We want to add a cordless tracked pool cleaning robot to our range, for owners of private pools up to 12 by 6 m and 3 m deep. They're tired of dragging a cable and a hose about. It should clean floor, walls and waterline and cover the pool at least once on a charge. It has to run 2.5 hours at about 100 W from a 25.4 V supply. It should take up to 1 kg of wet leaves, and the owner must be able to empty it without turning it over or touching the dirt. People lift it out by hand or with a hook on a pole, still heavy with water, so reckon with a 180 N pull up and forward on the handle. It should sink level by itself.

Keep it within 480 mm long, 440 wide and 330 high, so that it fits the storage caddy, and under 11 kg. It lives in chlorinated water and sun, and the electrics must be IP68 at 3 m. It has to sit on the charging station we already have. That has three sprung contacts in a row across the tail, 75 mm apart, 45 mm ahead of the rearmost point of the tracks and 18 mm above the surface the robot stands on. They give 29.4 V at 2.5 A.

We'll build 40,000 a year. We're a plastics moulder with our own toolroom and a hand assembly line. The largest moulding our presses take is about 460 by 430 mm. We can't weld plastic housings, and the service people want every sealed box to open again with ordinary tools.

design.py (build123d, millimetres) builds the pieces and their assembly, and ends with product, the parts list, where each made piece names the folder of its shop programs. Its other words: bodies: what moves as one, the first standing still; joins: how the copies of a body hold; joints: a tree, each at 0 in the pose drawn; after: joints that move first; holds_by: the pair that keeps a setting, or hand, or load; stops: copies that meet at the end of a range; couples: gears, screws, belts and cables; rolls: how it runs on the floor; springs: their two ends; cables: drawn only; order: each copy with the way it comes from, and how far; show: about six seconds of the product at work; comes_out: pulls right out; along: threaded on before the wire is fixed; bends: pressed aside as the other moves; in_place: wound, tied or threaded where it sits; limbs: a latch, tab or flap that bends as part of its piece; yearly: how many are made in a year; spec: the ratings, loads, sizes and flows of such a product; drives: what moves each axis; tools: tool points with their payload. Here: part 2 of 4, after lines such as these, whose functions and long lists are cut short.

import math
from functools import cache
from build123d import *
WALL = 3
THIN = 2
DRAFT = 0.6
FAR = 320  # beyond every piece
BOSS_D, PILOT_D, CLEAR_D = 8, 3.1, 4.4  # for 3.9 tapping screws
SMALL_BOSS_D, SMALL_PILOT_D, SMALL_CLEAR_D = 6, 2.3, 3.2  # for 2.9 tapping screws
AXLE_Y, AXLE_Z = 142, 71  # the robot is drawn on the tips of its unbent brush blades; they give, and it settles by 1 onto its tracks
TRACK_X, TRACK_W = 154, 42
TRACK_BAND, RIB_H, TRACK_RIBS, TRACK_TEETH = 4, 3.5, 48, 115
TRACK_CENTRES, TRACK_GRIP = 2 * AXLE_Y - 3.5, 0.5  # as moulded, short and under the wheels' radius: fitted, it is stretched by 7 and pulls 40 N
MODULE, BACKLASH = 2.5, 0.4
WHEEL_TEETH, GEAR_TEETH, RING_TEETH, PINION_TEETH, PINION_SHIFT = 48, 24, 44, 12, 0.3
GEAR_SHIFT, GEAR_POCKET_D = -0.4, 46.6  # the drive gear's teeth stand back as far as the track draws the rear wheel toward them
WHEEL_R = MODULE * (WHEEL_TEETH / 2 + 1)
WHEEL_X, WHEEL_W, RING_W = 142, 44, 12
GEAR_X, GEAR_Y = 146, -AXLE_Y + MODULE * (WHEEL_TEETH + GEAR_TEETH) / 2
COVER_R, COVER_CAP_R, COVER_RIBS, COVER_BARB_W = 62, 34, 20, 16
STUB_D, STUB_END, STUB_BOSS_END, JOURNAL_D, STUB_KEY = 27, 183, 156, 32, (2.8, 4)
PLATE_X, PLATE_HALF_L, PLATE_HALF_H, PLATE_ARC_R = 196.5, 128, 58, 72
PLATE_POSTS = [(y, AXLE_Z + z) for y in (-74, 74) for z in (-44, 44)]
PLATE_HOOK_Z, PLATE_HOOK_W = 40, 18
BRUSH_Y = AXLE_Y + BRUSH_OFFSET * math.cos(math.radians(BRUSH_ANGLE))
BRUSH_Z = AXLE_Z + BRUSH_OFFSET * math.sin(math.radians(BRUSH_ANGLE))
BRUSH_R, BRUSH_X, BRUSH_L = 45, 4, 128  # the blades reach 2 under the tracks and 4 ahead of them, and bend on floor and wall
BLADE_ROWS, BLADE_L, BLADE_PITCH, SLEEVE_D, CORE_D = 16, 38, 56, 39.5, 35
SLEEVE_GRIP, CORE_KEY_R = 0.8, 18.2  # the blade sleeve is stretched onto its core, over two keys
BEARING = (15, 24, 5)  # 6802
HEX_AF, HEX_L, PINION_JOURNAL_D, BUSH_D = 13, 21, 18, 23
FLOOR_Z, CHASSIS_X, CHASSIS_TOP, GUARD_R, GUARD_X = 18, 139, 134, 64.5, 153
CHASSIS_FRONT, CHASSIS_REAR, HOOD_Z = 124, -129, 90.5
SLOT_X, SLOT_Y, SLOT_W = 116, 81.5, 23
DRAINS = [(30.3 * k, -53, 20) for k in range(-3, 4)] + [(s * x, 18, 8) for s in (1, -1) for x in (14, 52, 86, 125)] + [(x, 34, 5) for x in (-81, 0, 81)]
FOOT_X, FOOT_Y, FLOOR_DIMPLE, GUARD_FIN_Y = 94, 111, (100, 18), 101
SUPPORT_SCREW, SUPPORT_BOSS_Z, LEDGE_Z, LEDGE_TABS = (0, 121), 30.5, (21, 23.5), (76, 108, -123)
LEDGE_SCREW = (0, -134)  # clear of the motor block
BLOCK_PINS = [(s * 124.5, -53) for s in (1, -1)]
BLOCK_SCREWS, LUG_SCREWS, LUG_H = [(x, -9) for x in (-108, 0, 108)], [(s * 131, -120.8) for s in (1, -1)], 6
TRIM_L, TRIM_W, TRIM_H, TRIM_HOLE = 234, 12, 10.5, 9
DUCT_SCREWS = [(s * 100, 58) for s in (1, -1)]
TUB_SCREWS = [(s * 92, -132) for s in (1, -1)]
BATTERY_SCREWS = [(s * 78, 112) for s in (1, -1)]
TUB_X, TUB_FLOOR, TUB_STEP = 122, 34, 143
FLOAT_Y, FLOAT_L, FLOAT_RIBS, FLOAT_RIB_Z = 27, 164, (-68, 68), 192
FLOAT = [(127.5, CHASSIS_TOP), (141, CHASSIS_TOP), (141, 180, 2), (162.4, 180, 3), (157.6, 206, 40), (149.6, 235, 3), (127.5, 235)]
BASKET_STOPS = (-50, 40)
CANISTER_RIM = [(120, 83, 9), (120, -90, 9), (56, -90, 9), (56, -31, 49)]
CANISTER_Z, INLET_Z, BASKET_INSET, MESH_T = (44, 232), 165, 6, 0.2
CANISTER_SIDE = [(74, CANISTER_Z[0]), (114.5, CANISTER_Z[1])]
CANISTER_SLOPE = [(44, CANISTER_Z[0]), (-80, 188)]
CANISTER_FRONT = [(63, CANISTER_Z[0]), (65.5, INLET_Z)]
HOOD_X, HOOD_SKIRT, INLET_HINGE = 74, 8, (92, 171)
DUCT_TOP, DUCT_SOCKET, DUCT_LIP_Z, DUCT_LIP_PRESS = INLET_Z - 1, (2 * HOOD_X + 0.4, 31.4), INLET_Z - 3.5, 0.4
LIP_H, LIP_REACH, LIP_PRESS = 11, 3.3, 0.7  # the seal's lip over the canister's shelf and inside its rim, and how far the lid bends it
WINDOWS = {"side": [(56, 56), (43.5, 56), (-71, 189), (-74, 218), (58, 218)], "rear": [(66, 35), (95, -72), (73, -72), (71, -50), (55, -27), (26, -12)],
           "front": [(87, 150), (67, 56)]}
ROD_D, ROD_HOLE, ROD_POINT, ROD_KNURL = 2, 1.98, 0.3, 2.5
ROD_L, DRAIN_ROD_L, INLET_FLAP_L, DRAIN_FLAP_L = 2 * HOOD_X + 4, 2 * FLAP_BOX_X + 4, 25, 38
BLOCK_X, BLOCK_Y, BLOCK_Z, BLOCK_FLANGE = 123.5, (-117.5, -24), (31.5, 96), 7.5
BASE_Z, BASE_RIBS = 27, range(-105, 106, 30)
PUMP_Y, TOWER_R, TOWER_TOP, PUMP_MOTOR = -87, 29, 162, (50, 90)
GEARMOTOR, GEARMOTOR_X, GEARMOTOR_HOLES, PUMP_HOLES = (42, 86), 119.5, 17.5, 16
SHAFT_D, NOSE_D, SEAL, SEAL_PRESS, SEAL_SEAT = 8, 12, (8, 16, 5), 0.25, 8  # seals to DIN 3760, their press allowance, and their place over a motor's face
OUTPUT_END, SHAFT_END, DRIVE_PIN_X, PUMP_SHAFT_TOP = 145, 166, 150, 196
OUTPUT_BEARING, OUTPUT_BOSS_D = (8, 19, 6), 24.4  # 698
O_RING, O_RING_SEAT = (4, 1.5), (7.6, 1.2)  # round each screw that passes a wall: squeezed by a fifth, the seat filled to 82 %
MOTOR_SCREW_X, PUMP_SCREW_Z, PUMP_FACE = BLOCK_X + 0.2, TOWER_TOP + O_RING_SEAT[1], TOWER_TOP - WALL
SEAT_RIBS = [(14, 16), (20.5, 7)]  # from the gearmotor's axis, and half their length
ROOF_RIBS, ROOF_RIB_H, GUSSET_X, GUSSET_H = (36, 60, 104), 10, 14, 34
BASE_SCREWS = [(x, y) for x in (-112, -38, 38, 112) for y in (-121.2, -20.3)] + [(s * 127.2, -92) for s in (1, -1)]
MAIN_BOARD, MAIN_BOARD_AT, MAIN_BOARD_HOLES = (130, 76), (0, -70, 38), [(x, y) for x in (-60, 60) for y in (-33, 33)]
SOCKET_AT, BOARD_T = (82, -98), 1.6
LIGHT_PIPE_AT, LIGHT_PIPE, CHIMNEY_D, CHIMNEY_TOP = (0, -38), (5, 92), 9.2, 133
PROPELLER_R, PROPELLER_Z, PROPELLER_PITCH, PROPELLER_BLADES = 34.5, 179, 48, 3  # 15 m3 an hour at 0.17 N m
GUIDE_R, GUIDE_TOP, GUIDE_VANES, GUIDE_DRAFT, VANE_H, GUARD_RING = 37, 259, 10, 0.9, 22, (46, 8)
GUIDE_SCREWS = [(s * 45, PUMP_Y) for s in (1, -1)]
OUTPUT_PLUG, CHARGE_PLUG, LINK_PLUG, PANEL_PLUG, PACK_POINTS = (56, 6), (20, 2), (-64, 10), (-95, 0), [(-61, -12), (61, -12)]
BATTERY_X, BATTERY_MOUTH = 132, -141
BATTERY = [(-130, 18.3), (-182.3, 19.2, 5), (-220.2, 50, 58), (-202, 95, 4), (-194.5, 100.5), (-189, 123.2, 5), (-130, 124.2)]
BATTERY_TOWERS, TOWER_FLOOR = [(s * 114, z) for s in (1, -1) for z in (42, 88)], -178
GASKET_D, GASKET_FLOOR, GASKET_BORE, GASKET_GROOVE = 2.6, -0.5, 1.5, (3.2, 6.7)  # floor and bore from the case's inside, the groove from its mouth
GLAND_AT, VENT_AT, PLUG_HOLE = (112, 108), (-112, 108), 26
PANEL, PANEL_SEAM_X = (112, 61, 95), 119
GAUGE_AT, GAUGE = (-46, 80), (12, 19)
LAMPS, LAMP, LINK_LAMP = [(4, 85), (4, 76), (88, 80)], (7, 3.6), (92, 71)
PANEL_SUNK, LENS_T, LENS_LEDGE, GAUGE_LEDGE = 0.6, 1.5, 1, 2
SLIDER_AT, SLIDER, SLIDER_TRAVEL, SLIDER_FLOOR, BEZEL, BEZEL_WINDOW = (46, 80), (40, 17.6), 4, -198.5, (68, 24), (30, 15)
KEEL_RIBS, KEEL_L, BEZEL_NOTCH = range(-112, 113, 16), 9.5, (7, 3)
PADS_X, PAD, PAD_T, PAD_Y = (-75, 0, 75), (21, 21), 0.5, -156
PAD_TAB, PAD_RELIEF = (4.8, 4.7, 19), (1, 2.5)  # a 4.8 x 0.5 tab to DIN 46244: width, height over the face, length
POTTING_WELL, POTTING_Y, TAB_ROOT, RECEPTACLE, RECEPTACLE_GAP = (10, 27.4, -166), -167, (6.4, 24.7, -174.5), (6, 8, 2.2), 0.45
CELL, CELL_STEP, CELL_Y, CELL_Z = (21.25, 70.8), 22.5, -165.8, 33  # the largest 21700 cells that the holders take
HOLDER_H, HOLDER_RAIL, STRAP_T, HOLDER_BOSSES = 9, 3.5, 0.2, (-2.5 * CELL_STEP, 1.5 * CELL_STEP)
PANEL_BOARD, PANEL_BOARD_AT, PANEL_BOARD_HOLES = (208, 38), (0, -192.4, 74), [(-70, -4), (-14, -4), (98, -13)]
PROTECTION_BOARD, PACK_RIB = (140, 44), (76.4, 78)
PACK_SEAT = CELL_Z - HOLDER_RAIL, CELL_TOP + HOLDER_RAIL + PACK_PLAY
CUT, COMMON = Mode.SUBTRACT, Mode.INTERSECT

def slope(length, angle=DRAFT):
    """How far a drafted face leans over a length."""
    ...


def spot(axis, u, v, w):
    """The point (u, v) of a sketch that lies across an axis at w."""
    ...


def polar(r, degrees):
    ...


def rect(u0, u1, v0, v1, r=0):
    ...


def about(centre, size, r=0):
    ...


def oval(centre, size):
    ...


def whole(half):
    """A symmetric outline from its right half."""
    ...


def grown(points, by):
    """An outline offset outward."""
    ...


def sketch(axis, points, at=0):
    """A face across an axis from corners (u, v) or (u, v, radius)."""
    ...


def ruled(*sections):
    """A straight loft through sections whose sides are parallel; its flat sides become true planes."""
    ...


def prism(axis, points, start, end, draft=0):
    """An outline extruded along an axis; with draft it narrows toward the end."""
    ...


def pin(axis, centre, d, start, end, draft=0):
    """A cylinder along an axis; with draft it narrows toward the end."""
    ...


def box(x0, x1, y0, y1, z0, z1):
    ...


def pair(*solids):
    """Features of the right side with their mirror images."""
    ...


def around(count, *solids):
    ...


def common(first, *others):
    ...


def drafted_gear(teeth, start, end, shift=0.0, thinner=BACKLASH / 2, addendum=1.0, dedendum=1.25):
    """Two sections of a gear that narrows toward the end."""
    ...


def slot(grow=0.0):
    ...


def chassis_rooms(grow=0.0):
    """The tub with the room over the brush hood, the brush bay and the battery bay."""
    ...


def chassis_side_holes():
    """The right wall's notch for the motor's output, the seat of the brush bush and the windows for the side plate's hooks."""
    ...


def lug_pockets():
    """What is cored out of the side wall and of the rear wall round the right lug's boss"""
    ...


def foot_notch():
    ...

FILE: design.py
def make_chassis():
    axles, floor_top = [(s * AXLE_Y, AXLE_Z) for s in (1, -1)], FLOOR_Z + WALL
    with BuildPart() as chassis:
        extrude(sketch("x", rect(-AXLE_Y, AXLE_Y, FLOOR_Z, CHASSIS_TOP)), CHASSIS_X, both=True)
        add([pin("x", at, 2 * GUARD_R, -CHASSIS_X, CHASSIS_X) for at in axles])
        add(chassis_rooms() + [box(-135.5, 135.5, 199, FAR, 0, 150)], mode=CUT)
        add(box(-135.5, 135.5, -FAR, FAR, 0, FLOOR_Z), mode=CUT)
        # Wheel guards, stubs, posts and the ledge under the side plate
        side = [pin("x", at, 2 * GUARD_R, CHASSIS_X, GUARD_X, DRAFT) - pin("x", at, 2 * GUARD_R - 5, CHASSIS_X, GUARD_X, -DRAFT) for at in axles]
        side += [pin("x", at, STUB_D, CHASSIS_X, STUB_END, DRAFT) - pin("x", at, STUB_D - 6, CHASSIS_X, STUB_END, -DRAFT) for at in axles]
        side += [pin("x", at, BOSS_D + 0.4, CHASSIS_X, STUB_BOSS_END, DRAFT) - pin("x", at, PILOT_D, CHASSIS_X, STUB_BOSS_END) for at in axles]
        side += [pin("x", at, 14, CHASSIS_X, PLATE_X - 2.5, DRAFT) - pin("x", at, 8, CHASSIS_X, PLATE_X - 2.5, -DRAFT) for at in PLATE_POSTS]
        side += [prism("x", rect(-66, 66, FLOOR_Z + 1, FLOOR_Z + 3.4), CHASSIS_X, GUARD_X, DRAFT),
                 *(prism("x", about((y, AXLE_Z + 7), (2.2, 108)), CHASSIS_X, CHASSIS_X + 6, DRAFT) for y in (-20, 20, 56)),
                 *(prism("x", about((s * GUARD_FIN_Y, FLOOR_Z + 0.5), (2.4, 6)), CHASSIS_X, GUARD_X - 1, DRAFT) for s in (1, -1))]
        add(pair(*side))
        keyways = [prism("x", about((y + STUB_D / 2 - 2, z), (7, STUB_KEY[0] + 0.4)), STUB_END, STUB_END - STUB_KEY[1] - 0.5, DRAFT) for y, z in axles]
        add(pair(*chassis_side_holes(), *keyways), mode=CUT)
        # Bosses
        add([pin("z", at, BOSS_D + 0.4, floor_top, TUB_FLOOR - WALL, DRAFT) for at in DUCT_SCREWS])
        add([pin("z", at, BOSS_D + 0.4, floor_top, BLOCK_Z[0], DRAFT) for at in BLOCK_SCREWS])
        x, y = LUG_SCREWS[0]
        add(pair(prism("z", [(x - 4, y + 4, 3.9), (x - 4, CHASSIS_REAR + 2), (CHASSIS_X - 2, CHASSIS_REAR + 2), (CHASSIS_X - 2, y + 4)], floor_top, BLOCK_Z[0], DRAFT)))
        add(pin("z", SUPPORT_SCREW, BOSS_D, floor_top, SUPPORT_BOSS_Z, DRAFT))
        for (x, y), low, high in [(LEDGE_SCREW, LEDGE_Z[1], LEDGE_Z[1] + 12), *((at, TUB_STEP - 14, TUB_STEP - WALL) for at in TUB_SCREWS)]:
            add(prism("z", [(x - 4.2, CHASSIS_REAR + 1), (x + 4.2, CHASSIS_REAR + 1), (x + 4, y - 4, 3.9), (x - 4, y - 4, 3.9)], low, high, DRAFT))
        add([pin("z", at, PILOT_D, floor_top - 1, 40) for at in DUCT_SCREWS + BLOCK_SCREWS + LUG_SCREWS], mode=CUT)
        add(prism("z", rect(-2.2, 2.2, CHASSIS_REAR - 0.9, CHASSIS_REAR + 1.4), FLOOR_Z, LEDGE_Z[1] + 12, DRAFT), mode=CUT)
        add([pin("z", SUPPORT_SCREW, PILOT_D, FLOOR_Z, SUPPORT_BOSS_Z), pin("z", LEDGE_SCREW, PILOT_D, FLOOR_Z, 40),
             *(pin("z", at, PILOT_D, 120, 150) for at in TUB_SCREWS)], mode=CUT)
        add([pin("y", at, d, CHASSIS_REAR - 1, CHASSIS_REAR + 5) for at, d in [(GLAND_AT, PLUG_HOLE), *((at, CLEAR_D) for at in BATTERY_SCREWS)]], mode=CUT)
        # Openings in floor and hood
        add([pin("z", at, at[2], FLOOR_Z, floor_top) for at in DRAINS + [(*at, 10) for at in BLOCK_PINS]], mode=CUT)
        add(pair(pin("z", FLOOR_DIMPLE, 9, FLOOR_Z, FLOOR_Z + 0.5, 10)), mode=CUT)
        add([prism("z", slot(3.1), FLOOR_Z, floor_top), prism("z", slot(4.3), FLOOR_Z, FLOOR_Z + 1.4, 45)], mode=CUT)
        add(pair(foot_notch(), *lug_pockets()), mode=CUT)
        add(pair(box(LEDGE_TABS[0] - 0.5, LEDGE_TABS[1] + 0.5, CHASSIS_REAR - 1, LEDGE_TABS[2] + 0.5, FLOOR_Z, LEDGE_Z[1] + 0.2)), mode=CUT)
        add(prism("z", rect(-1.7, 1.7, 174, 186), HOOD_Z - 2, HOOD_Z + 6), mode=CUT)
    return chassis.part


def track_places(count):
    """Evenly spaced places along the track, from its rearmost point; x points outward, and the origin lies on the inner face."""
    fitted_pitch = 4 * AXLE_Y / (TRACK_TEETH - WHEEL_TEETH)
    arc, straight = fitted_pitch * WHEEL_TEETH / 2, TRACK_CENTRES
    length = 2 * (arc + straight)
    for k in range(count):
        half, run = divmod(k * length / count + arc / 2, length / 2)
        turn, along = 90 + 180 * min(run / arc, 1), max(run - arc, 0)
        yield Rot(0, 0, 180 * half) * Pos(along - straight / 2, 0) * Rot(0, 0, turn) * Pos(WHEEL_R, 0)


def make_track():
    top = TRACK_BAND + RIB_H
    rib = common(prism("z", [(1, -3.6), (top, -1.7), (top, 1.7), (1, 3.6)], 0, TRACK_W),
                 prism("y", [(1, 0), (TRACK_BAND, 0), (top, 2), (top, TRACK_W - 4), (TRACK_BAND, TRACK_W), (1, TRACK_W)], -5, 5))
    tooth = prism("z", [(1, -2.7), (-4.7, -0.9), (-4.7, 0.9), (1, 2.7)], 3, 31.5)
    with BuildPart() as track:
        with BuildSketch():
            SlotCenterToCenter(TRACK_CENTRES, 2 * (WHEEL_R + TRACK_BAND))
            SlotCenterToCenter(TRACK_CENTRES, 2 * WHEEL_R, mode=CUT)
        extrude(amount=TRACK_W)
        with BuildSketch():
            SlotCenterToCenter(TRACK_CENTRES, 2 * (WHEEL_R + 1))
            SlotCenterToCenter(TRACK_CENTRES, 2 * (WHEEL_R - TRACK_GRIP), mode=CUT)
        extrude(amount=31.5)
        add([place * rib for place in track_places(TRACK_RIBS)] + [place * tooth for place in track_places(TRACK_TEETH)])
    return track.part


def make_wheel():
    """The ring gear for the brush is inboard of the web, the teeth for gear and track outboard"""
    web, bore = RING_W + 2.5, JOURNAL_D / 2 + 0.2
    with BuildPart() as wheel:
        revolve(sketch("y", [(50, 0), (61.1, 0), (61.3, RING_W), (WHEEL_R, RING_W), (WHEEL_R - 0.04, web), (50, web)]))
        loft(drafted_gear(RING_TEETH, 0, RING_W, PINION_SHIFT, -BACKLASH, 1.25, 0.9), ruled=True, mode=CUT)
        loft(drafted_gear(WHEEL_TEETH, web, WHEEL_W, addendum=0.96), ruled=True)
        revolve(sketch("y", [(0, web), (53.5, web), (53.8, WHEEL_W - 5.6), (54.4, WHEEL_W - 5), (54.4, WHEEL_W - 2.9), (53.85, WHEEL_W - 2.8), (54.3, WHEEL_W),
                             (0, WHEEL_W)]), mode=CUT)
        add([pin("z", (0, 0), 110, RING_W, web), pin("z", (0, 0), 38.6, RING_W, -2.5, DRAFT), pin("z", (0, 0), 38.8, web, WHEEL_W, DRAFT)])
        add(around(6, prism("z", rect(18, 54.5, -1, 1), web, WHEEL_W - 12, DRAFT)))
        add(around(6, pin("z", polar(36, 30), 12, RING_W, web)), mode=CUT)
        revolve(sketch("y", [(0, -2.5), (bore, -2.5), (bore + slope(WHEEL_W + 2), WHEEL_W - 0.6), (bore + 1.1, WHEEL_W), (0, WHEEL_W)]), mode=CUT)
    return wheel.part


def make_wheel_sleeve():
    """The wheel's plain bearing and retainer, keyed to its stub, from the chassis wall outward"""
    neck, seat, r, stub = WHEEL_X + WHEEL_W + 0.4 - CHASSIS_X, STUB_BOSS_END - CHASSIS_X, JOURNAL_D / 2, STUB_D / 2 + 0.12
    with BuildPart() as sleeve:
        revolve(sketch("y", [(stub + 0.5, 0.4), (r - 0.5, 0.4), (r, 1.2), (r + slope(neck - 1.2), neck), (21, neck), (21, neck + 2.5), (5.2, neck + 2.5, 1),
                             (4.6, seat + 2.5), (CLEAR_D / 2, seat + 2.5),
                             (CLEAR_D / 2, seat), (6.8, seat, 1), (7.4, neck), (stub - slope(neck), neck), (stub, 1.2)]))
        add(prism("z", rect(6, stub + 1, -STUB_KEY[0] / 2, STUB_KEY[0] / 2), neck + 1, STUB_END - CHASSIS_X - STUB_KEY[1], DRAFT))
    return sleeve.part


def make_wheel_cover():
    face = [(0, 11.4), (5, 11.7, 20), (10, 13, 6), (27, 12.6, 12), (COVER_CAP_R, 10, 1), (COVER_CAP_R + 0.3, 8.6), (COVER_CAP_R + 1.6, 9), (55.5, 2), (55.6, 0)]
    barb = [(53, -3), (53.6, -3), (54.3, -3.05), (54.3, -4.4), (53.2, -6.5), (53, -6.5)]
    back = [(53.8, 0), (53.6, -4.6), (53.2, -6.5), (52, -6.5), (51.8, 1.1), (COVER_CAP_R - 1.5, 7), (26.5, 10.5, 10), (10, 10.9, 4), (5, 9.6, 20), (0, 9.3)]
    with BuildPart() as cover:
        revolve(sketch("y", face + back))
        add(around(4, common(Solid.revolve(sketch("y", barb), 360, Axis.Z), box(0, FAR, -COVER_BARB_W / 2, COVER_BARB_W / 2, -9, 0))))
        revolve(sketch("y", [(COVER_R - 2, 0), (COVER_R, 0), (COVER_R - 0.2, 7, 0.6), (COVER_R - 1.8, 7, 0.6)]))
        add(around(COVER_RIBS, common(prism("y", [(38, 7.4), (39.5, 8.8), (COVER_R - 1, 6.4), (COVER_R - 1, 0), (54.5, 0), (54.5, 1.5)], -2, 2),
                                      prism("z", rect(30, 70, -1.1, 1.1), 0, 10, 1))))
    return cover.part


def plate_body(depth=0.0):
    """The side plate's outer shape, with its face at z = 0, or what lies a depth under it."""
    cones = [pin("z", (s * AXLE_Y, 0), 2 * (PLATE_ARC_R + 1 + 1.4 * depth), 1, -11, 45) for s in (1, -1)]
    return prism("z", grown(rect(-PLATE_HALF_L, PLATE_HALF_L, -PLATE_HALF_H, PLATE_HALF_H), -depth), -8 - depth, -depth, 3) - cones


def make_side_plate():
    catch = CHASSIS_X - 3.6 - PLATE_X
    hook = [(PLATE_HOOK_Z + 0.2, -10), (PLATE_HOOK_Z + 1.1, -8.5), (PLATE_HOOK_Z + 1.2, -2), (PLATE_HOOK_Z - 2, -2), (PLATE_HOOK_Z - 1.3, catch - 5),
            (PLATE_HOOK_Z - 0.4, catch - 5), (PLATE_HOOK_Z + 1, catch - 0.8), (PLATE_HOOK_Z + 1, catch), (PLATE_HOOK_Z, catch)]
    posts = [(y, z - AXLE_Z) for y, z in PLATE_POSTS]
    with BuildPart() as plate:
        add(plate_body() - plate_body(2.5))
        add([pin("z", at, 9.05, -2, -10, 1) - pin("z", at, 5.4, -2, -10, -1) for at in posts])
        add(around(2, common(prism("x", hook, -20, 20), prism("z", rect(-PLATE_HOOK_W / 2 - 0.7, PLATE_HOOK_W / 2 + 0.7, 0, 60), -1, -70, DRAFT))))
    return plate.part


def make_drive_gear():
    """Driven by the shaft's cross pin, which its pocket shuts in. Its teeth taper against the wheel's, so that they bear along their width"""
    seat = SHAFT_END - GEAR_X
    with BuildPart() as wheel:
        loft(drafted_gear(GEAR_TEETH, seat + WALL, seat - 8.5, GEAR_SHIFT, -BACKLASH / 4), ruled=True)
        add(pin("z", (0, 0), GEAR_POCKET_D, seat - 8.5, seat, 1), mode=CUT)
        add([pin("z", (0, 0), 15.4, seat, 0, DRAFT), prism("z", rect(-9.6, 9.6, -3.8, 3.8, 1.5), seat, 0, DRAFT),
             *around(6, prism("z", rect(7, GEAR_POCKET_D / 2 + 0.5, -0.9, 0.9), seat, seat - 7, 1))])
        revolve(sketch("y", [(0, 0), (SHAFT_D / 2 + 0.7, 0), (SHAFT_D / 2 + 0.05 + slope(seat), 0.6), (SHAFT_D / 2 + 0.05, seat), (CLEAR_D / 2, seat),
                             (CLEAR_D / 2, seat + WALL), (0, seat + WALL)]), mode=CUT)
        add(prism("z", rect(-7.35, 7.35, -1.65, 1.65), 0, seat - 2, DRAFT), mode=CUT)
    return wheel.part


# Brushes


def hexagon(across):
    return [polar(across / math.sqrt(3), 60 * k) for k in range(6)]


def brush_core_bores():
    """The hollow behind the bearing, and the pinion's socket with its screw hole."""
    web, seat = BRUSH_L - HEX_L, (BEARING[1] - 0.08) / 2
    hollow = [(0, 0), (seat + 0.4, 0), (seat, 0.6), (seat, BEARING[2] - 1), (10.9, BEARING[2] - 1), (9.8, web - 2.5), (4.2, web - 2.5), (4, web - 12),
              (0, web - 12)]
    gate_relief = Solid.revolve(sketch("y", rect(3, 5.4, web - 0.3, web)), 360, Axis.Z)
    return (Solid.revolve(sketch("y", hollow), 360, Axis.Z),
            prism("z", hexagon(HEX_AF + 0.1), BRUSH_L, web, DRAFT).fuse(pin("z", (0, 0), PILOT_D, web, web - 12, 0.5), gate_relief))


def make_brush_core():
    """A ribbed tube, from the central support outward"""
    web = BRUSH_L - HEX_L
    with BuildPart() as core:
        revolve(sketch("y", [(0, 0), (14.6, 0), (14.6, 6), (13.3, 7.5), (12.2, web), (9.6, web + 1), (9.6, BRUSH_L), (0, BRUSH_L)]))
        for z in range(1, BRUSH_L, 14):
            wedge = [(0, z - 1.1), (20, z - 0.8), (20, z + 0.8), (0, z + 1.1), (-20, z + 0.8), (-20, z - 0.8)]
            add(common(pin("z", (0, 0), CORE_D - 2 * slope(z), max(z - 2, 0.3), min(z + 2, BRUSH_L - 0.3)), prism("x", wedge, -20, 20)))
        add(around(2, prism("y", [(8, 1), (CORE_KEY_R, 1), (CORE_KEY_R - slope(BRUSH_L), BRUSH_L - 1), (8, BRUSH_L - 1)], -0.9, 0.9)))
        add(brush_core_bores(), mode=CUT)
    return core.part


def sleeve_bore():
    keys = around(2, prism("y", [(8, 0), (CORE_KEY_R, 0), (CORE_KEY_R - slope(BRUSH_L), BRUSH_L), (8, BRUSH_L)], -1, 1))
    return pin("z", (0, 0), CORE_D - SLEEVE_GRIP, 0, BRUSH_L, DRAFT).fuse(*keys)


@cache
def blade(length):
    """One blade along x, thinner and rounded at its tip."""
    return common(prism("z", [(19, -1.3), (BRUSH_R + 1, -0.7), (BRUSH_R + 1, 0.7), (19, 1.3)], -1, length + 1),
                  prism("y", [(18, 0), (BRUSH_R, 0.5, 3), (BRUSH_R, length - 0.5, 3), (18, length)], -2, 2))


def make_blade_sleeve():
    blades = []
    for row in range(BLADE_ROWS):
        for start in range(2 * BLADE_PITCH * row // BLADE_ROWS % BLADE_PITCH - BLADE_PITCH, BRUSH_L, BLADE_PITCH):
            low, high = max(start, 0.6), min(start + BLADE_L, BRUSH_L - 0.6)
            if high - low > 8:
                blades.append(blade(high - low).translate((0, 0, low)).rotate(Axis.Z, 360 * (row + 0.5) / BLADE_ROWS))
    with BuildPart() as sleeve:
        Cylinder(SLEEVE_D / 2, BRUSH_L, align=(Align.CENTER, Align.CENTER, Align.MIN))
        add(blades)
        add(sleeve_bore(), mode=CUT)
        add([pin("y", (0, z), 3, 10, 25) for z in (19, 19 + BLADE_PITCH)], mode=CUT)
    return sleeve.part


def make_brush_pinion():
    """Hexagon shank, journal and teeth, from inboard outward"""
    teeth = WHEEL_X - (BRUSH_X + BRUSH_L - HEX_L)
    top = teeth + RING_W - 1
    with BuildPart() as pinion:
        loft(drafted_gear(PINION_TEETH, teeth, top, PINION_SHIFT), ruled=True)
        add([pin("z", (0, 0), PINION_JOURNAL_D, teeth, HEX_L + 0.3, DRAFT), prism("z", hexagon(HEX_AF - 0.1), HEX_L + 0.3, 0, DRAFT)])
        revolve(sketch("y", [(0, 0), (CLEAR_D / 2, 0), (CLEAR_D / 2, 2.5), (4.1, 2.5), (4.4, HEX_L + 2.5), (6, HEX_L + 3), (6.2, teeth + 2.5),
                             (9.6, teeth + 2.5), (9.8, top), (0, top)]), mode=CUT)
    return pinion.part


def make_brush_bush():
    """The flange lies on the chassis wall"""
    bore = PINION_JOURNAL_D / 2 + 0.15
    with BuildPart() as bush:
        revolve(sketch("y", [(bore, -6), (BUSH_D / 2 - 0.6, -6), (BUSH_D / 2 - 0.18, -4.5), (BUSH_D / 2 - 0.14, 0), (14, 0), (14, 2.5), (bore + 0.6, 2.5),
                             (bore + 0.1, 2)]))
    return bush.part


def make_brush_support():
    axis, (_, screw_y) = (BRUSH_Y, BRUSH_Z), SUPPORT_SCREW
    back = screw_y + BOSS_D / 2 + 0.1
    outline = [(back, FLOOR_Z - 2.5), (150, FLOOR_Z - 2.5, 20), (BRUSH_Y + 19, BRUSH_Z - 14, 14), (190, HOOD_Z - 0.1), (185.8, HOOD_Z - 0.1),
               (185.8, HOOD_Z + 5, 1), (174.2, HOOD_Z + 5, 1), (174.2, HOOD_Z - 0.3), (back, HOOD_Z - 0.3, 44)]
    with BuildPart() as support:
        extrude(sketch("x", outline), 1.5, both=True)
        add(pair(pin("x", axis, 17.6, 1.5, BRUSH_X - 1), pin("x", axis, BEARING[0] + 0.1, 1.5, BRUSH_X + BEARING[2] - 1)))
        add(pair(pin("x", axis, 10.4, 10, 1.2, 1)), mode=CUT)
        add(prism("z", rect(-5, 5, screw_y - 5, back + 5, 2), FLOOR_Z - 2.5, FLOOR_Z))
        add(pin("z", SUPPORT_SCREW, CLEAR_D, FLOOR_Z - 3, FLOOR_Z), mode=CUT)
    return support.part


# Water path


def duct_body(wall=0.0):
    throat = lambda z: about((0, SLOT_Y), (2 * (HOOD_X - 4.2 - slope(z - 80)), SLOT_W + 0.6 - 2 * slope(z - TUB_FLOOR)), 4)
    sections = ((about((0, SLOT_Y), (2 * SLOT_X, SLOT_W + 0.6), 4), TUB_FLOOR), (about((0, SLOT_Y), (2 * SLOT_X - 1, SLOT_W + 0.5), 4), TUB_FLOOR + 5),
                (about((0, SLOT_Y), (172, SLOT_W + 0.1), 4), 58), (throat(80), 80), (throat(DUCT_TOP), DUCT_TOP))
    return ruled(*(sketch("z", grown(outline, wall), z) for outline, z in sections))


def make_inlet_duct():
    with BuildPart() as duct:
        add(duct_body(1.9))
        extrude(sketch("z", whole([(SLOT_X + 2.5, SLOT_Y + 18, 6), (SLOT_X + 2.5, 52, 6), (88, 52, 5), (80, SLOT_Y - 17, 5)]), TUB_FLOOR), 2.5, dir=(0, 0, 1))
        add(duct_body(), mode=CUT)
        add([pin("z", at, CLEAR_D, TUB_FLOOR, TUB_FLOOR + 3) for at in DUCT_SCREWS], mode=CUT)
    return duct.part


def duct_socket(grow=0.0):
    """The inside of the skirt with which the canister slides over the duct."""
    return grown(about((0, SLOT_Y), DUCT_SOCKET, 2), grow)


def make_duct_seal():
    """A collar moulded onto the duct's top; its lip wipes the canister's skirt all round, so that no water passes by the filter"""
    with BuildPart() as seal:
        add(common(duct_body(3.1), box(-FAR, FAR, -FAR, FAR, DUCT_TOP - 6, DUCT_TOP)))
        add(ruled(*(sketch("z", duct_socket(DUCT_LIP_PRESS - back), DUCT_LIP_Z + z) for back, z in ((4, -0.6), (0, -0.4), (0, 0.4), (4, 0.6)))))
        add(duct_body(1.9), mode=CUT)
    return seal.part


def onward(line, z):
    """The point of a straight line of the canister at a height."""
    (a, low), (b, high) = line
    return a + (b - a) * (z - low) / (high - low), z


def basket(depth, step):
    """The canister's outer shape, or what lies a depth inside; with step, the front steps out over the duct."""
    front = [CANISTER_FRONT[1], (77, INLET_Z), (78, 260)] if step else [onward(CANISTER_FRONT, 260)]
    side = [*CANISTER_SLOPE[::-1], CANISTER_FRONT[0], *front, (-87, 260)]
    notch = whole([(63.5, PUMP_Y + 63.5, 61), (63.5, -130)])
    return (common(prism("x", grown(side, -depth), -FAR, FAR), prism("y", grown(whole([onward(CANISTER_SIDE, 260), CANISTER_SIDE[0]]), -depth), -FAR, FAR))
            - prism("z", grown(notch, depth), 90, 270, DRAFT))


def mesh_plane(face, depth):
    """The inner face of a wall whose outside lies a depth under the canister's; z points out of the canister."""
    (a, low), (b, high) = {"side": CANISTER_SIDE, "rear": CANISTER_SLOPE, "front": CANISTER_FRONT}[face]
    origin, up, across = (((a, 0, low), (b - a, 0, high - low), (0, 1, 0)) if face == "side"
                          else ((0, a, low), (0, b - a, high - low), (1 if face == "rear" else -1, 0, 0)))
    return Plane(origin, x_dir=across, z_dir=Vector(across).cross(Vector(up))).offset(-depth - THIN)


def window(face, depth):
    """A wall's window and the axis along which it is drawn."""
    return ({"side": "x", "rear": "z", "front": "y"}[face],
            grown(WINDOWS[face] if face == "side" else whole(WINDOWS[face]), -depth * (0.75 if face == "rear" else 0.9)))


def mesh_outline(face, depth):
    """A mesh panel in the flat: its window with a margin that is moulded in."""
    (axis, outline), plane = window(face, depth), mesh_plane(face, depth)
    way, points = spot(axis, 0, 0, 1), [spot(axis, u, v, 0) for u, v, _ in outline]
    flat = [plane.to_local_coords(p + way * ((plane.origin - p).dot(plane.z_dir) / way.dot(plane.z_dir))) for p in points]
    return [(round(u, 1), round(v, 1), 1) for u, v, _ in grown([(p.X, p.Y) for p in flat], 2.5)]


def mesh(face, depth):
    with BuildPart() as panel:
        extrude(sketch("z", mesh_outline(face, depth)), MESH_T, dir=(0, 0, 1))
    return panel.part


def mesh_places(face, depth):
    plane = mesh_plane(face, depth)
    if face != "side":
        return [plane.location]
    flip = lambda v: Vector(-v.X, v.Y, v.Z)
    return [plane.location, Plane(flip(plane.origin + plane.z_dir * MESH_T), x_dir=plane.x_dir, z_dir=-flip(plane.z_dir)).location]


def meshes(depth):
    return [place * mesh(face, depth) for face in WINDOWS for place in mesh_places(face, depth)]


def window_bars(face):
    return {"side": [box(-FAR, FAR, -6, 0, 0, FAR), box(-FAR, FAR, -FAR, FAR, 178, 184)],
            "rear": [box(-4, 4, -FAR, FAR, -FAR, FAR), box(-FAR, FAR, -56, -50, -FAR, FAR)], "front": [box(-4, 4, -FAR, FAR, 0, FAR)]}[face]


def window_cut(face, depth):
    """What opens a wall's window outward, less the bars across it."""
    (axis, outline), plane = window(face, depth), mesh_plane(face, depth)
    return common(prism(axis, outline, -FAR, FAR), plane * box(-FAR, FAR, -FAR, FAR, MESH_T / 2, FAR)) - window_bars(face)


def hood_plan(depth=0.0):
    """The hood's sides, drafted both ways from its mouth."""
    return prism("z", grown(rect(-HOOD_X - THIN, HOOD_X + THIN, 0, 120), -depth), INLET_Z - 10, 231, DRAFT if depth else -DRAFT)


def inlet_hood(depth=0.0):
    side = [(68.4 - THIN, INLET_Z - 10), (97.2, INLET_Z - 10), (96.5, 208, 16), (68.4 - THIN, 224)]
    return common(prism("x", grown(side, -depth), -FAR, FAR), hood_plan(depth))

def make_canister():
    rim, top, skirt = whole(CANISTER_RIM), CANISTER_Z[1], INLET_Z - HOOD_SKIRT
    with BuildPart() as canister:
        add(basket(0, True) - box(-FAR, FAR, -FAR, FAR, top, FAR))
        add(inlet_hood() - box(-FAR, FAR, -FAR, FAR, 0, INLET_Z))
        add(common(hood_plan(), prism("z", rect(-FAR, FAR, CANISTER_FRONT[1][0] - 1, SLOT_Y + DUCT_SOCKET[1] / 2 + THIN), INLET_Z + THIN, skirt, DRAFT)))
        add(prism("z", rim, top - THIN, top + 6, DRAFT) - prism("z", grown(rim, -THIN), top, top + 6, -DRAFT))
        # The grip by which it is lifted out, and the skirt with the lead-in that finds the duct
        add(prism("z", whole([(HOOD_X - 4, CANISTER_RIM[0][1] - 1), (HOOD_X - 6, 101, 6)]), top - THIN, top, DRAFT))
        add([basket(THIN, True), inlet_hood(THIN)], mode=CUT)
        add([prism("z", duct_socket(), skirt, INLET_Z, DRAFT), prism("z", duct_socket(1), skirt, skirt + 2.5, 25) - box(-FAR, FAR, 0, 68, 0, FAR)], mode=CUT)
        add([*pair(window_cut("side", 0)), window_cut("rear", 0), window_cut("front", 0)], mode=CUT)
        add(meshes(0), mode=CUT)
        add(pin("x", INLET_HINGE, ROD_HOLE, -80, 80), mode=CUT)
    return canister.part


def basket_inlet():
    return prism("y", rect(-HOOD_X, HOOD_X, INLET_Z + 2 * THIN + 0.6, CANISTER_Z[1], 3), 55, 130, -DRAFT)


def make_inner_basket():
    """The first filter stage hangs in the canister by its flange, and lifts out past the seal by the bridge over its spout"""
    top, room, flap_tip = CANISTER_Z[1], basket(THIN + 0.4, True), INLET_HINGE[0] - INLET_FLAP_L
    flange = grown(whole(CANISTER_RIM), -LIP_REACH - 0.4)
    with BuildPart() as inner:
        add(basket(BASKET_INSET, False) - box(-FAR, FAR, -FAR, FAR, top + THIN, FAR))
        extrude(sketch("z", flange, top), THIN, dir=(0, 0, 1))
        # The spout leads all water from the hood into the basket; ribs centre the basket
        spout = prism("z", rect(-HOOD_X - 2.8, HOOD_X + 2.8, 55, 90), top, INLET_Z + THIN + 0.5, DRAFT)
        add(common(spout, room) - box(-HOOD_X, HOOD_X, flap_tip - 1, FAR, 0, INLET_Z + 8))
        ribs = *(about((110, y), (14, 1.6)) for y in BASKET_STOPS), about((88, -80), (1.6, 14))
        add(pair(*(common(prism("z", outline, top, top - 10, 1), room) for outline in ribs)))
        add(basket(BASKET_INSET + THIN, False), mode=CUT)
        add([*pair(window_cut("side", BASKET_INSET)), window_cut("rear", BASKET_INSET), window_cut("front", BASKET_INSET), basket_inlet()], mode=CUT)
        over_mesh = common(prism("z", grown(window("rear", BASKET_INSET)[1], 2.6), 0, FAR),
                           mesh_plane("rear", BASKET_INSET) * box(-FAR, FAR, -FAR, FAR, -1, 0.5))
        add([common(bar, over_mesh) for bar in window_bars("rear")])
        add(meshes(BASKET_INSET), mode=CUT)
    return inner.part


def make_fine_side_mesh():
    return mesh("side", 0)


def make_fine_rear_mesh():
    return mesh("rear", 0)


def make_fine_front_mesh():
    return mesh("front", 0)


def make_coarse_side_mesh():
    return mesh("side", BASKET_INSET)


def make_coarse_rear_mesh():
    return mesh("rear", BASKET_INSET)


def make_coarse_front_mesh():
    return mesh("front", BASKET_INSET)


def lip_cone(out):
    """What lies within the seal's lip, or within a line further out."""
    rim, top = whole(CANISTER_RIM), CANISTER_Z[1]
    return ruled(*(sketch("z", grown(rim, out - inward), top + z) for inward, z in ((-0.2, 7.3), (LIP_REACH, LIP_H))))


def make_canister_seal():
    """A channel that grips the canister's rim, with a thin lip over it that the lid bends down and the water presses on."""
    rim, top = whole(CANISTER_RIM), CANISTER_Z[1]
    with BuildPart() as seal:
        add(prism("z", grown(rim, 1.4), top + 2.5, top + 7.5, 1) - prism("z", grown(rim, 0.1 - LIP_REACH), top + 7.5, top + 2.5, -1))
        add(lip_cone(1.1) - lip_cone(0))
        add(prism("z", grown(rim, -0.12), top + 2.5, top + 6, DRAFT) - prism("z", grown(rim, -THIN + 0.08), top + 2.5, top + 6, -DRAFT), mode=CUT)
    return seal.part


def guide_slots():
    """The intake slots of the flow guide's right half."""
    rows = [rect(s * 2, s * 29, z, z + 9, 2) for s in (1, -1) for z in range(8, 50, 12)]
    return [prism("x", outline, 10, 70, -DRAFT) for outline in rows]


def make_flow_guide():
    """The ring low between the vanes leaves no gap over 11, and keeps fingers from the propeller."""
    height = GUIDE_TOP - TUB_STEP
    foot, (ring_d, ring_h) = height - VANE_H, GUARD_RING
    bore = GUIDE_R - slope(foot, GUIDE_DRAFT)
    with BuildPart() as guide:
        revolve(sketch("y", [(GUIDE_R, 0), (GUIDE_R + 4.5, 0), (GUIDE_R + 4.5, 2.5), (GUIDE_R + 2.4, 2.5), (bore + 1.8, height), (bore + slope(VANE_H), height),
                             (bore, foot)]))
        add(pair(prism("z", rect(GUIDE_R + 1, GUIDE_SCREWS[0][0] + 6, -6, 6, 3), 0, 2.5)))
        add([pin("z", (x, 0), CLEAR_D + 0.4, 0, 3) for x, _ in GUIDE_SCREWS], mode=CUT)
        add(pair(*guide_slots()), mode=CUT)
        add(around(GUIDE_VANES, prism("z", rect(-1.1, 1.1, -bore - 1.2, -5), foot, height, DRAFT)))
        add([pin("z", (0, 0), 15.4, foot, height, DRAFT), pin("z", (0, 0), ring_d + 3.6, foot, foot + ring_h, DRAFT) - pin("z", (0, 0), ring_d, foot, height, -DRAFT)])
        add(pin("z", (0, 0), 10.4, foot, height - 2.5, 1), mode=CUT)
    return guide.part


def blade_section(r):
    """A propeller blade across the radius r: leading edge, face, trailing edge, back."""
    half_chord, middle = 2 + 0.57 * r, 35
    rise, thick = half_chord * PROPELLER_PITCH / (2 * math.pi * max(r, 12)), 1.6 - r / 60
    return [(half_chord * f, middle - rise * f + s * thick * t) for s, run in ((1, 1), (-1, -1)) for f, t in ((1, 0.4), (0.5, 1), (-0.5, 1), (-1, 0.4))[::run]]


BLADE_RADII, PROPELLER_WAIST, PROPELLER_H = (5, 12, 19, 27, 36), 29, 50


def make_propeller():
    """Keyed by the shaft's flat"""
    seat = PUMP_SHAFT_TOP - PROPELLER_Z
    wing = common(Solid.make_loft([sketch("x", blade_section(r), r).outer_wire() for r in BLADE_RADII]), pin("z", (0, 0), 2 * PROPELLER_R, 0, 60))
    with BuildPart() as propeller:
        revolve(sketch("y", [(0, 0), (7, 0), (7.5, PROPELLER_WAIST), (7.3, PROPELLER_H - 3), (6.6, PROPELLER_H), (0, PROPELLER_H)]))
        add(around(PROPELLER_BLADES, wing))
        add([pin("z", (0, 0), 9, seat + WALL, PROPELLER_H, -DRAFT), pin("z", (0, 0), CLEAR_D, seat, seat + WALL)], mode=CUT)
        add(pin("z", (0, 0), SHAFT_D + 0.1, seat, 0, -DRAFT) - prism("z", rect(SHAFT_D / 2 - 0.95, 9, -9, 9), seat, seat - 12, DRAFT), mode=CUT)
    return propeller.part


def make_float():
    """One lies high in each side of the shell, so that the robot sinks upright and level; its leg stands on the chassis"""
    (inner, low), shoulder, high = FLOAT[0], FLOAT[2][1], FLOAT[-1][1]
    side = whole([(12, low - 1), (12, shoulder - 1, 4), (FLOAT_L / 2, shoulder - 1, 5), (FLOAT_L / 2, high + 1, 5)])
    with BuildPart() as foam:
        add(common(prism("y", grown(FLOAT, 0), -FAR, FAR), prism("x", side, inner, 170, 1)))
        slots = [rect(y - math.copysign(3.4, y) / 2 - 2.2, y - math.copysign(3.4, y) / 2 + 2.2, FLOAT_RIB_Z - 1, high + 2) for y in FLOAT_RIBS]
        add([prism("x", outline, inner, inner + 11, 1) for outline in slots], mode=CUT)
    return foam.part


def make_trim_weight():
    """The keel to the floats: a bar on the chassis floor, over the bosses of the motor block's front lugs, which hold it down"""
    with BuildPart() as weight:
        with BuildSketch():
            Rectangle(TRIM_L, TRIM_W)
            with Locations([(x, 0) for x, _ in BLOCK_SCREWS]):
                Circle(TRIM_HOLE / 2, mode=CUT)
        extrude(amount=TRIM_H)
    return weight.part


# Motor block


def block_plan(grow=0.0):
    return grown(rect(-BLOCK_X, BLOCK_X, *BLOCK_Y, 10), grow)


def block_body(depth=0.0):
    """The motor case with its tower, or what lies a depth inside."""
    return prism("z", block_plan(-depth), BLOCK_Z[0], BLOCK_Z[1] - depth,
                 DRAFT).fuse(pin("z", (0, PUMP_Y), 2 * (TOWER_R - 0.9 * depth), BLOCK_Z[1] - 5, TOWER_TOP - depth, DRAFT))


def seat_bore(axis, centre, d, floor, end, draft=0):
    """The seat of a seal or bearing with its lead-in."""
    return [pin(axis, centre, d, end, floor, draft), pin(axis, centre, d + 0.8, end, end - 0.8, 30)]


def seal_bore(axis, centre, face, end):
    """From a motor's face outward: the pilot for its nose, then the seat of the rubber-cased seals."""
    return [pin(axis, centre, NOSE_D + 0.1, face - 2, end), *seat_bore(axis, centre, SEAL[1] + 0.05, face + SEAL_SEAT, end, DRAFT)]


def sealed_hole(axis, centre, start, end):
    """A screw's hole through a wall, with the O-ring's seat at its end."""
    d, depth = O_RING_SEAT
    return [pin(axis, centre, 4.3, start, end), pin(axis, centre, d, end, end - math.copysign(depth, end - start))]


def block_lug():
    """The lug that reaches from the case's right rear corner to its screw."""
    low, corner = BLOCK_Z[0], Vector(BLOCK_X - 10, BLOCK_Y[0] + 10)
    reach = Vector(LUG_SCREWS[0]) - corner
    end = reach.length
    web = common(prism("y", [(8, low), (end, low), (end, low + LUG_H), (end - 4.4, low + LUG_H), (8, low + 22)], -2, 2),
                 prism("z", rect(0, 30, -1.2, 1.2), low, low + 23, DRAFT))
    lug = web.fuse(prism("z", rect(8, end, -3.8, 3.8), low, low + WALL), pin("z", (end, 0), BOSS_D + 0.4, low, low + LUG_H, DRAFT))
    return lug.rotate(Axis.Z, math.degrees(math.atan2(reach.Y, reach.X))).translate(corner)


def roof_ribs():
    """The ribs and gussets that keep the roof flat and the tower upright at depth."""
    (rear, front), roof = BLOCK_Y, BLOCK_Z[1]
    top = roof + ROOF_RIB_H
    blade = lambda x, side: common(prism("x", side, x - 2, x + 2), prism("z", about((x, 0), (2.2, FAR)), roof - 1, TOWER_TOP, DRAFT))
    ribs = [blade(x, [(rear + 1, roof - 1), (front - 1, roof - 1), (front - 4, top), (rear + 4, top)]) for x in ROOF_RIBS]
    gusset = blade(GUSSET_X, [(PUMP_Y, roof - 1), (front - 1, roof - 1), (front - 4, top), (PUMP_Y + TOWER_R - 3, roof + GUSSET_H), (PUMP_Y, roof + GUSSET_H)])
    tie = prism("z", rect(-ROOF_RIBS[1], ROOF_RIBS[1], LIGHT_PIPE_AT[1] - 1.1, LIGHT_PIPE_AT[1] + 1.1), roof - 1, top, DRAFT)
    return [*pair(*ribs, gusset), tie]


def make_motor_case():
    low, high = BLOCK_Z
    output, face_screws = (GEAR_Y, AXLE_Z), [(GEAR_Y + s * GEARMOTOR_HOLES, AXLE_Z) for s in (1, -1)]
    bearing_x, seals_top = OUTPUT_END - OUTPUT_BEARING[2], PUMP_FACE + SEAL_SEAT + 2 * SEAL[2]
    with BuildPart() as case:
        add(block_body())
        extrude(sketch("z", block_plan(BLOCK_FLANGE), low), WALL, dir=(0, 0, 1))
        for x, y in BLOCK_SCREWS:
            add(prism("z", rect(x - 10, x + 10, BLOCK_Y[1] - 2, y + 5.5, 2), low, low + WALL))
            gusset = prism("x", [(BLOCK_Y[1] - 2, low + 1), (y + 4.4, low + 1), (y + 4.2, low + WALL + 0.5), (BLOCK_Y[1] - 2, low + 17)], -FAR, FAR)
            add([common(gusset, prism("z", about((x + u, y), (2.2, 60)), low, low + 18, DRAFT)) for u in (-7, 7)])
        add([prism("z", oval((x - math.copysign(2.5, x), y), (12.5, 7.5)) if abs(x) > BLOCK_X else oval((x, y - math.copysign(2.5, y - GEAR_Y)), (7.5, 12.5)),
                   low + 1, low + 11.5, DRAFT) for x, y in BASE_SCREWS])
        add([*pair(block_lug()), *roof_ribs(), pin("z", LIGHT_PIPE_AT, CHIMNEY_D, CHIMNEY_TOP, high - 1, -DRAFT)])
        add([*pair(pin("x", output, OUTPUT_BOSS_D, BLOCK_X - 2, OUTPUT_END, DRAFT)), pin("z", (0, PUMP_Y), 21.2, TOWER_TOP, seals_top, DRAFT)])
        add(pair(pin("z", (PUMP_HOLES, PUMP_Y), 12, TOWER_TOP, PUMP_SCREW_Z, 2), *(pin("x", at, 12, BLOCK_X - 2, MOTOR_SCREW_X, 2) for at in face_screws)))
        add(block_body(WALL), mode=CUT)
        # Each gearmotor seats on four narrow ribs beside its screws, whose seating edges have no draft and stand square to its shaft
        for off, reach in SEAT_RIBS:
            side = [(GEARMOTOR_X, AXLE_Z - reach), (BLOCK_X - 2, AXLE_Z - reach), (BLOCK_X - 2, high - 2), (GEARMOTOR_X - 0.3, high - 2), (GEARMOTOR_X, AXLE_Z + reach)]
            add(pair(*(common(prism("y", side, -FAR, FAR), prism("z", about((BLOCK_X, GEAR_Y + s * off), (20, 2)), high - 2, low, DRAFT)) for s in (1, -1))))
        # Outward from each gearmotor: its seal, a room for grease, and the bearing that carries the gear; the pump has two seals
        add(pair(*seal_bore("x", output, GEARMOTOR_X, bearing_x), *seat_bore("x", output, OUTPUT_BEARING[1] - 0.08, bearing_x, OUTPUT_END)), mode=CUT)
        add(seal_bore("z", (0, PUMP_Y), PUMP_FACE, seals_top), mode=CUT)
        add(pair(*sealed_hole("z", (PUMP_HOLES, PUMP_Y), PUMP_FACE, PUMP_SCREW_Z),
                 *(hole for at in face_screws for hole in sealed_hole("x", at, GEARMOTOR_X, MOTOR_SCREW_X))), mode=CUT)
        add([pin("z", at, PILOT_D, low, low + 10) for at in BASE_SCREWS], mode=CUT)
        add([pin("z", at, CLEAR_D + 0.4, low, low + LUG_H) for at in BLOCK_SCREWS + LUG_SCREWS], mode=CUT)
        add([pin("z", SOCKET_AT, 12.3, high - 4, high), pin("z", LIGHT_PIPE_AT, LIGHT_PIPE[0] + 0.1, CHIMNEY_TOP, high - 4, -DRAFT)], mode=CUT)
    return case.part


def band(outline, outer, inner, start, end, axis="z"):
    """A wall that follows an outline between two offsets."""
    return prism(axis, grown(outline, outer), start, end) - prism(axis, grown(outline, inner), start, end)


def make_motor_base():
    top, floor = BASE_Z + WALL, FLOOR_Z + WALL
    board_bosses = [(MAIN_BOARD_AT[0] + x, MAIN_BOARD_AT[1] + y) for x, y in MAIN_BOARD_HOLES]
    with BuildPart() as base:
        extrude(sketch("z", block_plan(BLOCK_FLANGE), BASE_Z), WALL, dir=(0, 0, 1))
        add([band(block_plan(), 1.3, -0.1, top, BLOCK_Z[0]), band(block_plan(), -3.2, -4.7, top, BLOCK_Z[0] + 1.4)])
        add([pin("z", at, 7, top, BLOCK_Z[0]) for at in BASE_SCREWS] + [pin("z", at, SMALL_BOSS_D, top, MAIN_BOARD_AT[2], DRAFT) for at in board_bosses])
        # Ribs on both faces; those underneath stop short of the rim, which is open at its corners, so that they hold no air
        add([prism("z", about((x, sum(BLOCK_Y) / 2), (2, 80)), start, end, 1) for x in BASE_RIBS for start, end in ((BASE_Z, floor + 0.5), (top, top + 5))])
        gaps = pair(*(prism("z", about((BLOCK_X - 4, y), (10, 4)), BASE_Z, floor, -1) for y in (BLOCK_Y[0] + 6, BLOCK_Y[1] - 6)))
        add(prism("z", block_plan(-0.6), BASE_Z, floor + 0.5, 1) - prism("z", block_plan(-2.8), BASE_Z, floor + 0.5, -1) - gaps)
        add([pin("z", at, 9.2, BASE_Z, FLOOR_Z + 0.5, 1) - pin("z", at, 5.6, BASE_Z, FLOOR_Z + 0.5, -1) for at in BLOCK_PINS])
        add([pin("z", at, CLEAR_D, BASE_Z, BLOCK_Z[0]) for at in BASE_SCREWS]
            + [pin("z", at, SMALL_PILOT_D, top - 0.5, MAIN_BOARD_AT[2]) for at in board_bosses], mode=CUT)
    return base.part


def cord(axis, outline, at, d):
    """A round cord along an outline."""
    path = sketch(axis, outline, at).outer_wire()
    return Solid.sweep(Face(Wire.make_circle(d / 2, Plane(path @ 0, z_dir=path % 0))), path)


def make_motor_gasket():
    with BuildPart() as gasket:
        add(cord("z", block_plan(-1.6), (BASE_Z + WALL + BLOCK_Z[0]) / 2, 2))
    return gasket.part


def board(size, holes, wire_holes=()):
    with BuildPart() as laminate:
        with BuildSketch():
            RectangleRounded(*size, 2)
            with Locations(*holes):
                Circle(SMALL_CLEAR_D / 2, mode=CUT)
            for at in wire_holes:
                with Locations(at):
                    Circle(1.1, mode=CUT)
        extrude(amount=BOARD_T)
    return laminate.part


def make_main_board():
    return board(MAIN_BOARD, MAIN_BOARD_HOLES)


def make_panel_board():
    return board(PANEL_BOARD, PANEL_BOARD_HOLES)


def make_protection_board():
    return board(PROTECTION_BOARD, [(x, 0) for x in HOLDER_BOSSES], PACK_POINTS)


# Battery block


@cache
def battery_body(depth=0.0):
    """The battery case's outer shape, or what lies a depth inside; it runs on past the mouth."""
    ends = grown(rect(-BATTERY_X, BATTERY_X, 17.9, 124.6, 8), -depth)
    return common(prism("x", grown(BATTERY, -depth), -FAR, FAR), prism("y", ends, -130, -215, DRAFT))


def battery_mouth(grow=0.0):
    """The inside of the case at its mouth."""
    return grown(rect(-BATTERY_X + 3.2, BATTERY_X - 3.2, 21.5, 121, 5), grow)


def make_charging_pad():
    """The face lies on z = 0. The tail rises through the wall of the case and folds back over the face as a tab."""
    (width, length), t, (tab_w, high, tab_l), (gap, depth) = PAD, PAD_T, PAD_TAB, PAD_RELIEF
    root, tip = length - depth, length - tab_l
    tail = [(root, 0), (length, 0, 2 * t), (length, high, 2 * t), (tip, high), (tip, high - t), (length - t, high - t, t), (length - t, t, t), (root, t)]
    with BuildPart() as pad:
        extrude(sketch("z", whole([(width / 2, 0, 1), (width / 2, length, 1), (tab_w / 2 + gap, length), (tab_w / 2 + gap, root)])), t, dir=(0, 0, 1))
        extrude(sketch("x", tail), tab_w / 2, both=True)
    return pad.part


def pad_place(x):
    (y0, z0), (y1, z1, _) = BATTERY[:2]
    rise = (z1 - z0) / (y1 - y0)
    return Pos(x, PAD_Y, z0 + rise * (PAD_Y - y0)) * Rot(math.degrees(math.atan(rise)), 0, 180)


def potting_room(x, wall=0.0):
    """The inside of the well round a pad's tab, which opens toward the case's mouth, or that room with a wall round it."""
    width, roof, mouth = POTTING_WELL
    return prism("y", grown(rect(x - width / 2, x + width / 2, 15, roof, 1.5), wall), mouth, -195, -DRAFT if wall else DRAFT)


def tab_root(x):
    """The rib in that well, out of whose end the tab stands."""
    width, top, end = TAB_ROOT
    return prism("y", rect(x - width / 2, x + width / 2, 15, top, 0.6), end, -195, -DRAFT)


def make_potting():
    """It bonds to the primed tab and to the well, and shuts the way along the tail for 7 mm"""
    with BuildPart() as resin:
        add(common(potting_room(0), battery_body(WALL), box(-FAR, FAR, -FAR, POTTING_Y, 0, FAR)))
        add([tab_root(0), pad_place(0) * make_charging_pad()], mode=CUT)
    return resin.part


def lamp_y(z):
    """Where the panel's face lies at a height."""
    return min(point.Y for point, _ in battery_body(PANEL_SUNK).find_intersection_points(Axis((0, 0, z), (0, -1, 0))))


def slider_pocket():
    """The slider's room with a channel for a spring at each end."""
    x, z = SLIDER_AT
    half, high, reach = SLIDER[0] / 2 + SLIDER_TRAVEL, SLIDER[1] / 2 + 0.2, SLIDER[0] / 2 + 10
    right = [(half, high, 2), (half, 1.7), (reach, 1.7), (reach, -1.7), (half, -1.7), (half, -high, 2)]
    return [(x + u, z + v, *r) for u, v, *r in whole(right)]


def lens_seats():
    """Each lens is glued onto a ledge."""
    gauge = prism("y", grown(about(GAUGE_AT, GAUGE, 2), 0.05), -215, -199) - battery_body(PANEL_SUNK + LENS_T)
    return [gauge, *(prism("y", grown(oval(at, LAMP), 0.05), -215, lamp_y(at[1]) + LENS_T) for at in LAMPS),
            pin("y", LINK_LAMP, LAMP[1] + 0.1, -215, lamp_y(LINK_LAMP[1]) + LENS_T)]


def make_battery_case():
    half_w, low, high = PANEL
    board_bosses = [(x, PANEL_BOARD_AT[2] + z) for x, z in PANEL_BOARD_HOLES]
    stop = CELL_Y - CELL_STEP / 2 - 12
    with BuildPart() as case:
        add(battery_body())
        add(prism("y", battery_mouth(4.2), BATTERY_MOUTH, BATTERY_MOUTH - KEEL_L, DRAFT))
        add([prism("y", about((x, 17.3), (1.8, 3)), BATTERY_MOUTH, BATTERY_MOUTH - KEEL_L - 0.5, 1) for x in KEEL_RIBS])
        add([box(-FAR, FAR, BATTERY_MOUTH, 0, 0, FAR), battery_body(WALL)], mode=CUT)
        # The gasket's bore, with a lead-in of 20 degrees that opens wider than the cord
        add([prism("y", battery_mouth(GASKET_BORE + 0.05), BATTERY_MOUTH, BATTERY_MOUTH - GASKET_GROOVE[1], DRAFT),
             prism("y", battery_mouth(GASKET_BORE + 0.8), BATTERY_MOUTH, BATTERY_MOUTH - 2.5, 20)], mode=CUT)
        # Bosses, the potting wells, the back of the slider's pocket and the ribs that hold the pack
        inside = [pin("y", at, O_RING_SEAT[0] + 1.2, TOWER_FLOOR, -210, -DRAFT) for at in BATTERY_TOWERS]
        inside += [potting_room(x, 1.4) for x in PADS_X]
        inside += [pin("y", at, SMALL_BOSS_D, PANEL_BOARD_AT[1] - BOARD_T, -210, -DRAFT) for at in board_bosses]
        inside += [prism("y", grown(slider_pocket(), THIN), SLIDER_FLOOR + THIN, -210, -1)]
        for edge, way in zip(PACK_SEAT, (1, -1)):
            rib = [(-178, edge - way * 0.2), (stop, edge), (stop, edge + way * 4), (-210, edge + way * 4.3), (-210, edge - way * 16),
                   (-178, edge - way * 16)]
            inside += pair(common(prism("x", rib, 70, 85), prism("y", rect(*PACK_RIB, 0, 130), -178, -210, -DRAFT)),
                           prism("y", rect(79.9, 81.5, edge - way * 16, edge + way * 8), -178, -210, -DRAFT))
        add([common(feature, battery_body(WALL / 2)) - [potting_room(x) for x in PADS_X] for feature in inside])
        add([common(tab_root(x), battery_body(WALL / 2)) for x in PADS_X])
        add([common(pin("y", at, PILOT_D + 0.1, TOWER_FLOOR, -210, 0.5), battery_body(WALL - 0.6)) for at in BATTERY_TOWERS]
            + [pin("y", at, SMALL_PILOT_D, -190, -202.5) for at in board_bosses], mode=CUT)
        # Panel, seams, lamps and slider
        marks = [prism("y", whole([(half_w, high), (half_w, low, 13)]), -215, -195), *pair(box(PANEL_SEAM_X - 0.6, PANEL_SEAM_X + 0.6, -215, -184, 0, high))]
        add([mark - battery_body(PANEL_SUNK) for mark in marks], mode=CUT)
        seats = oval(SLIDER_AT, BEZEL), about((SLIDER_AT[0], SLIDER_AT[1] - BEZEL[1] / 2), BEZEL_NOTCH)
        add([*(prism("y", seat, -215, -195) - battery_body(1.7) for seat in seats), prism("y", slider_pocket(), SLIDER_FLOOR, -215, -1)], mode=CUT)
        add(lens_seats(), mode=CUT)
        windows = grown(about(GAUGE_AT, GAUGE, 2), -GAUGE_LEDGE), *(grown(oval(at, LAMP), -LENS_LEDGE) for at in LAMPS)
        add([prism("y", outline, -215, -199) for outline in windows], mode=CUT)
        add(pin("y", LINK_LAMP, LAMP[1] - 2 * LENS_LEDGE, -215, -199), mode=CUT)
        # The pads, each with a shallow run-out behind it
        add([pad_place(x) * make_charging_pad() for x in PADS_X], mode=CUT)
        add([pad_place(x) * box(-PAD[0] / 2, PAD[0] / 2, PAD[1] + 0.8, PAD[1] + 10, -1, PAD_T) for x in PADS_X], mode=CUT)
    return case.part
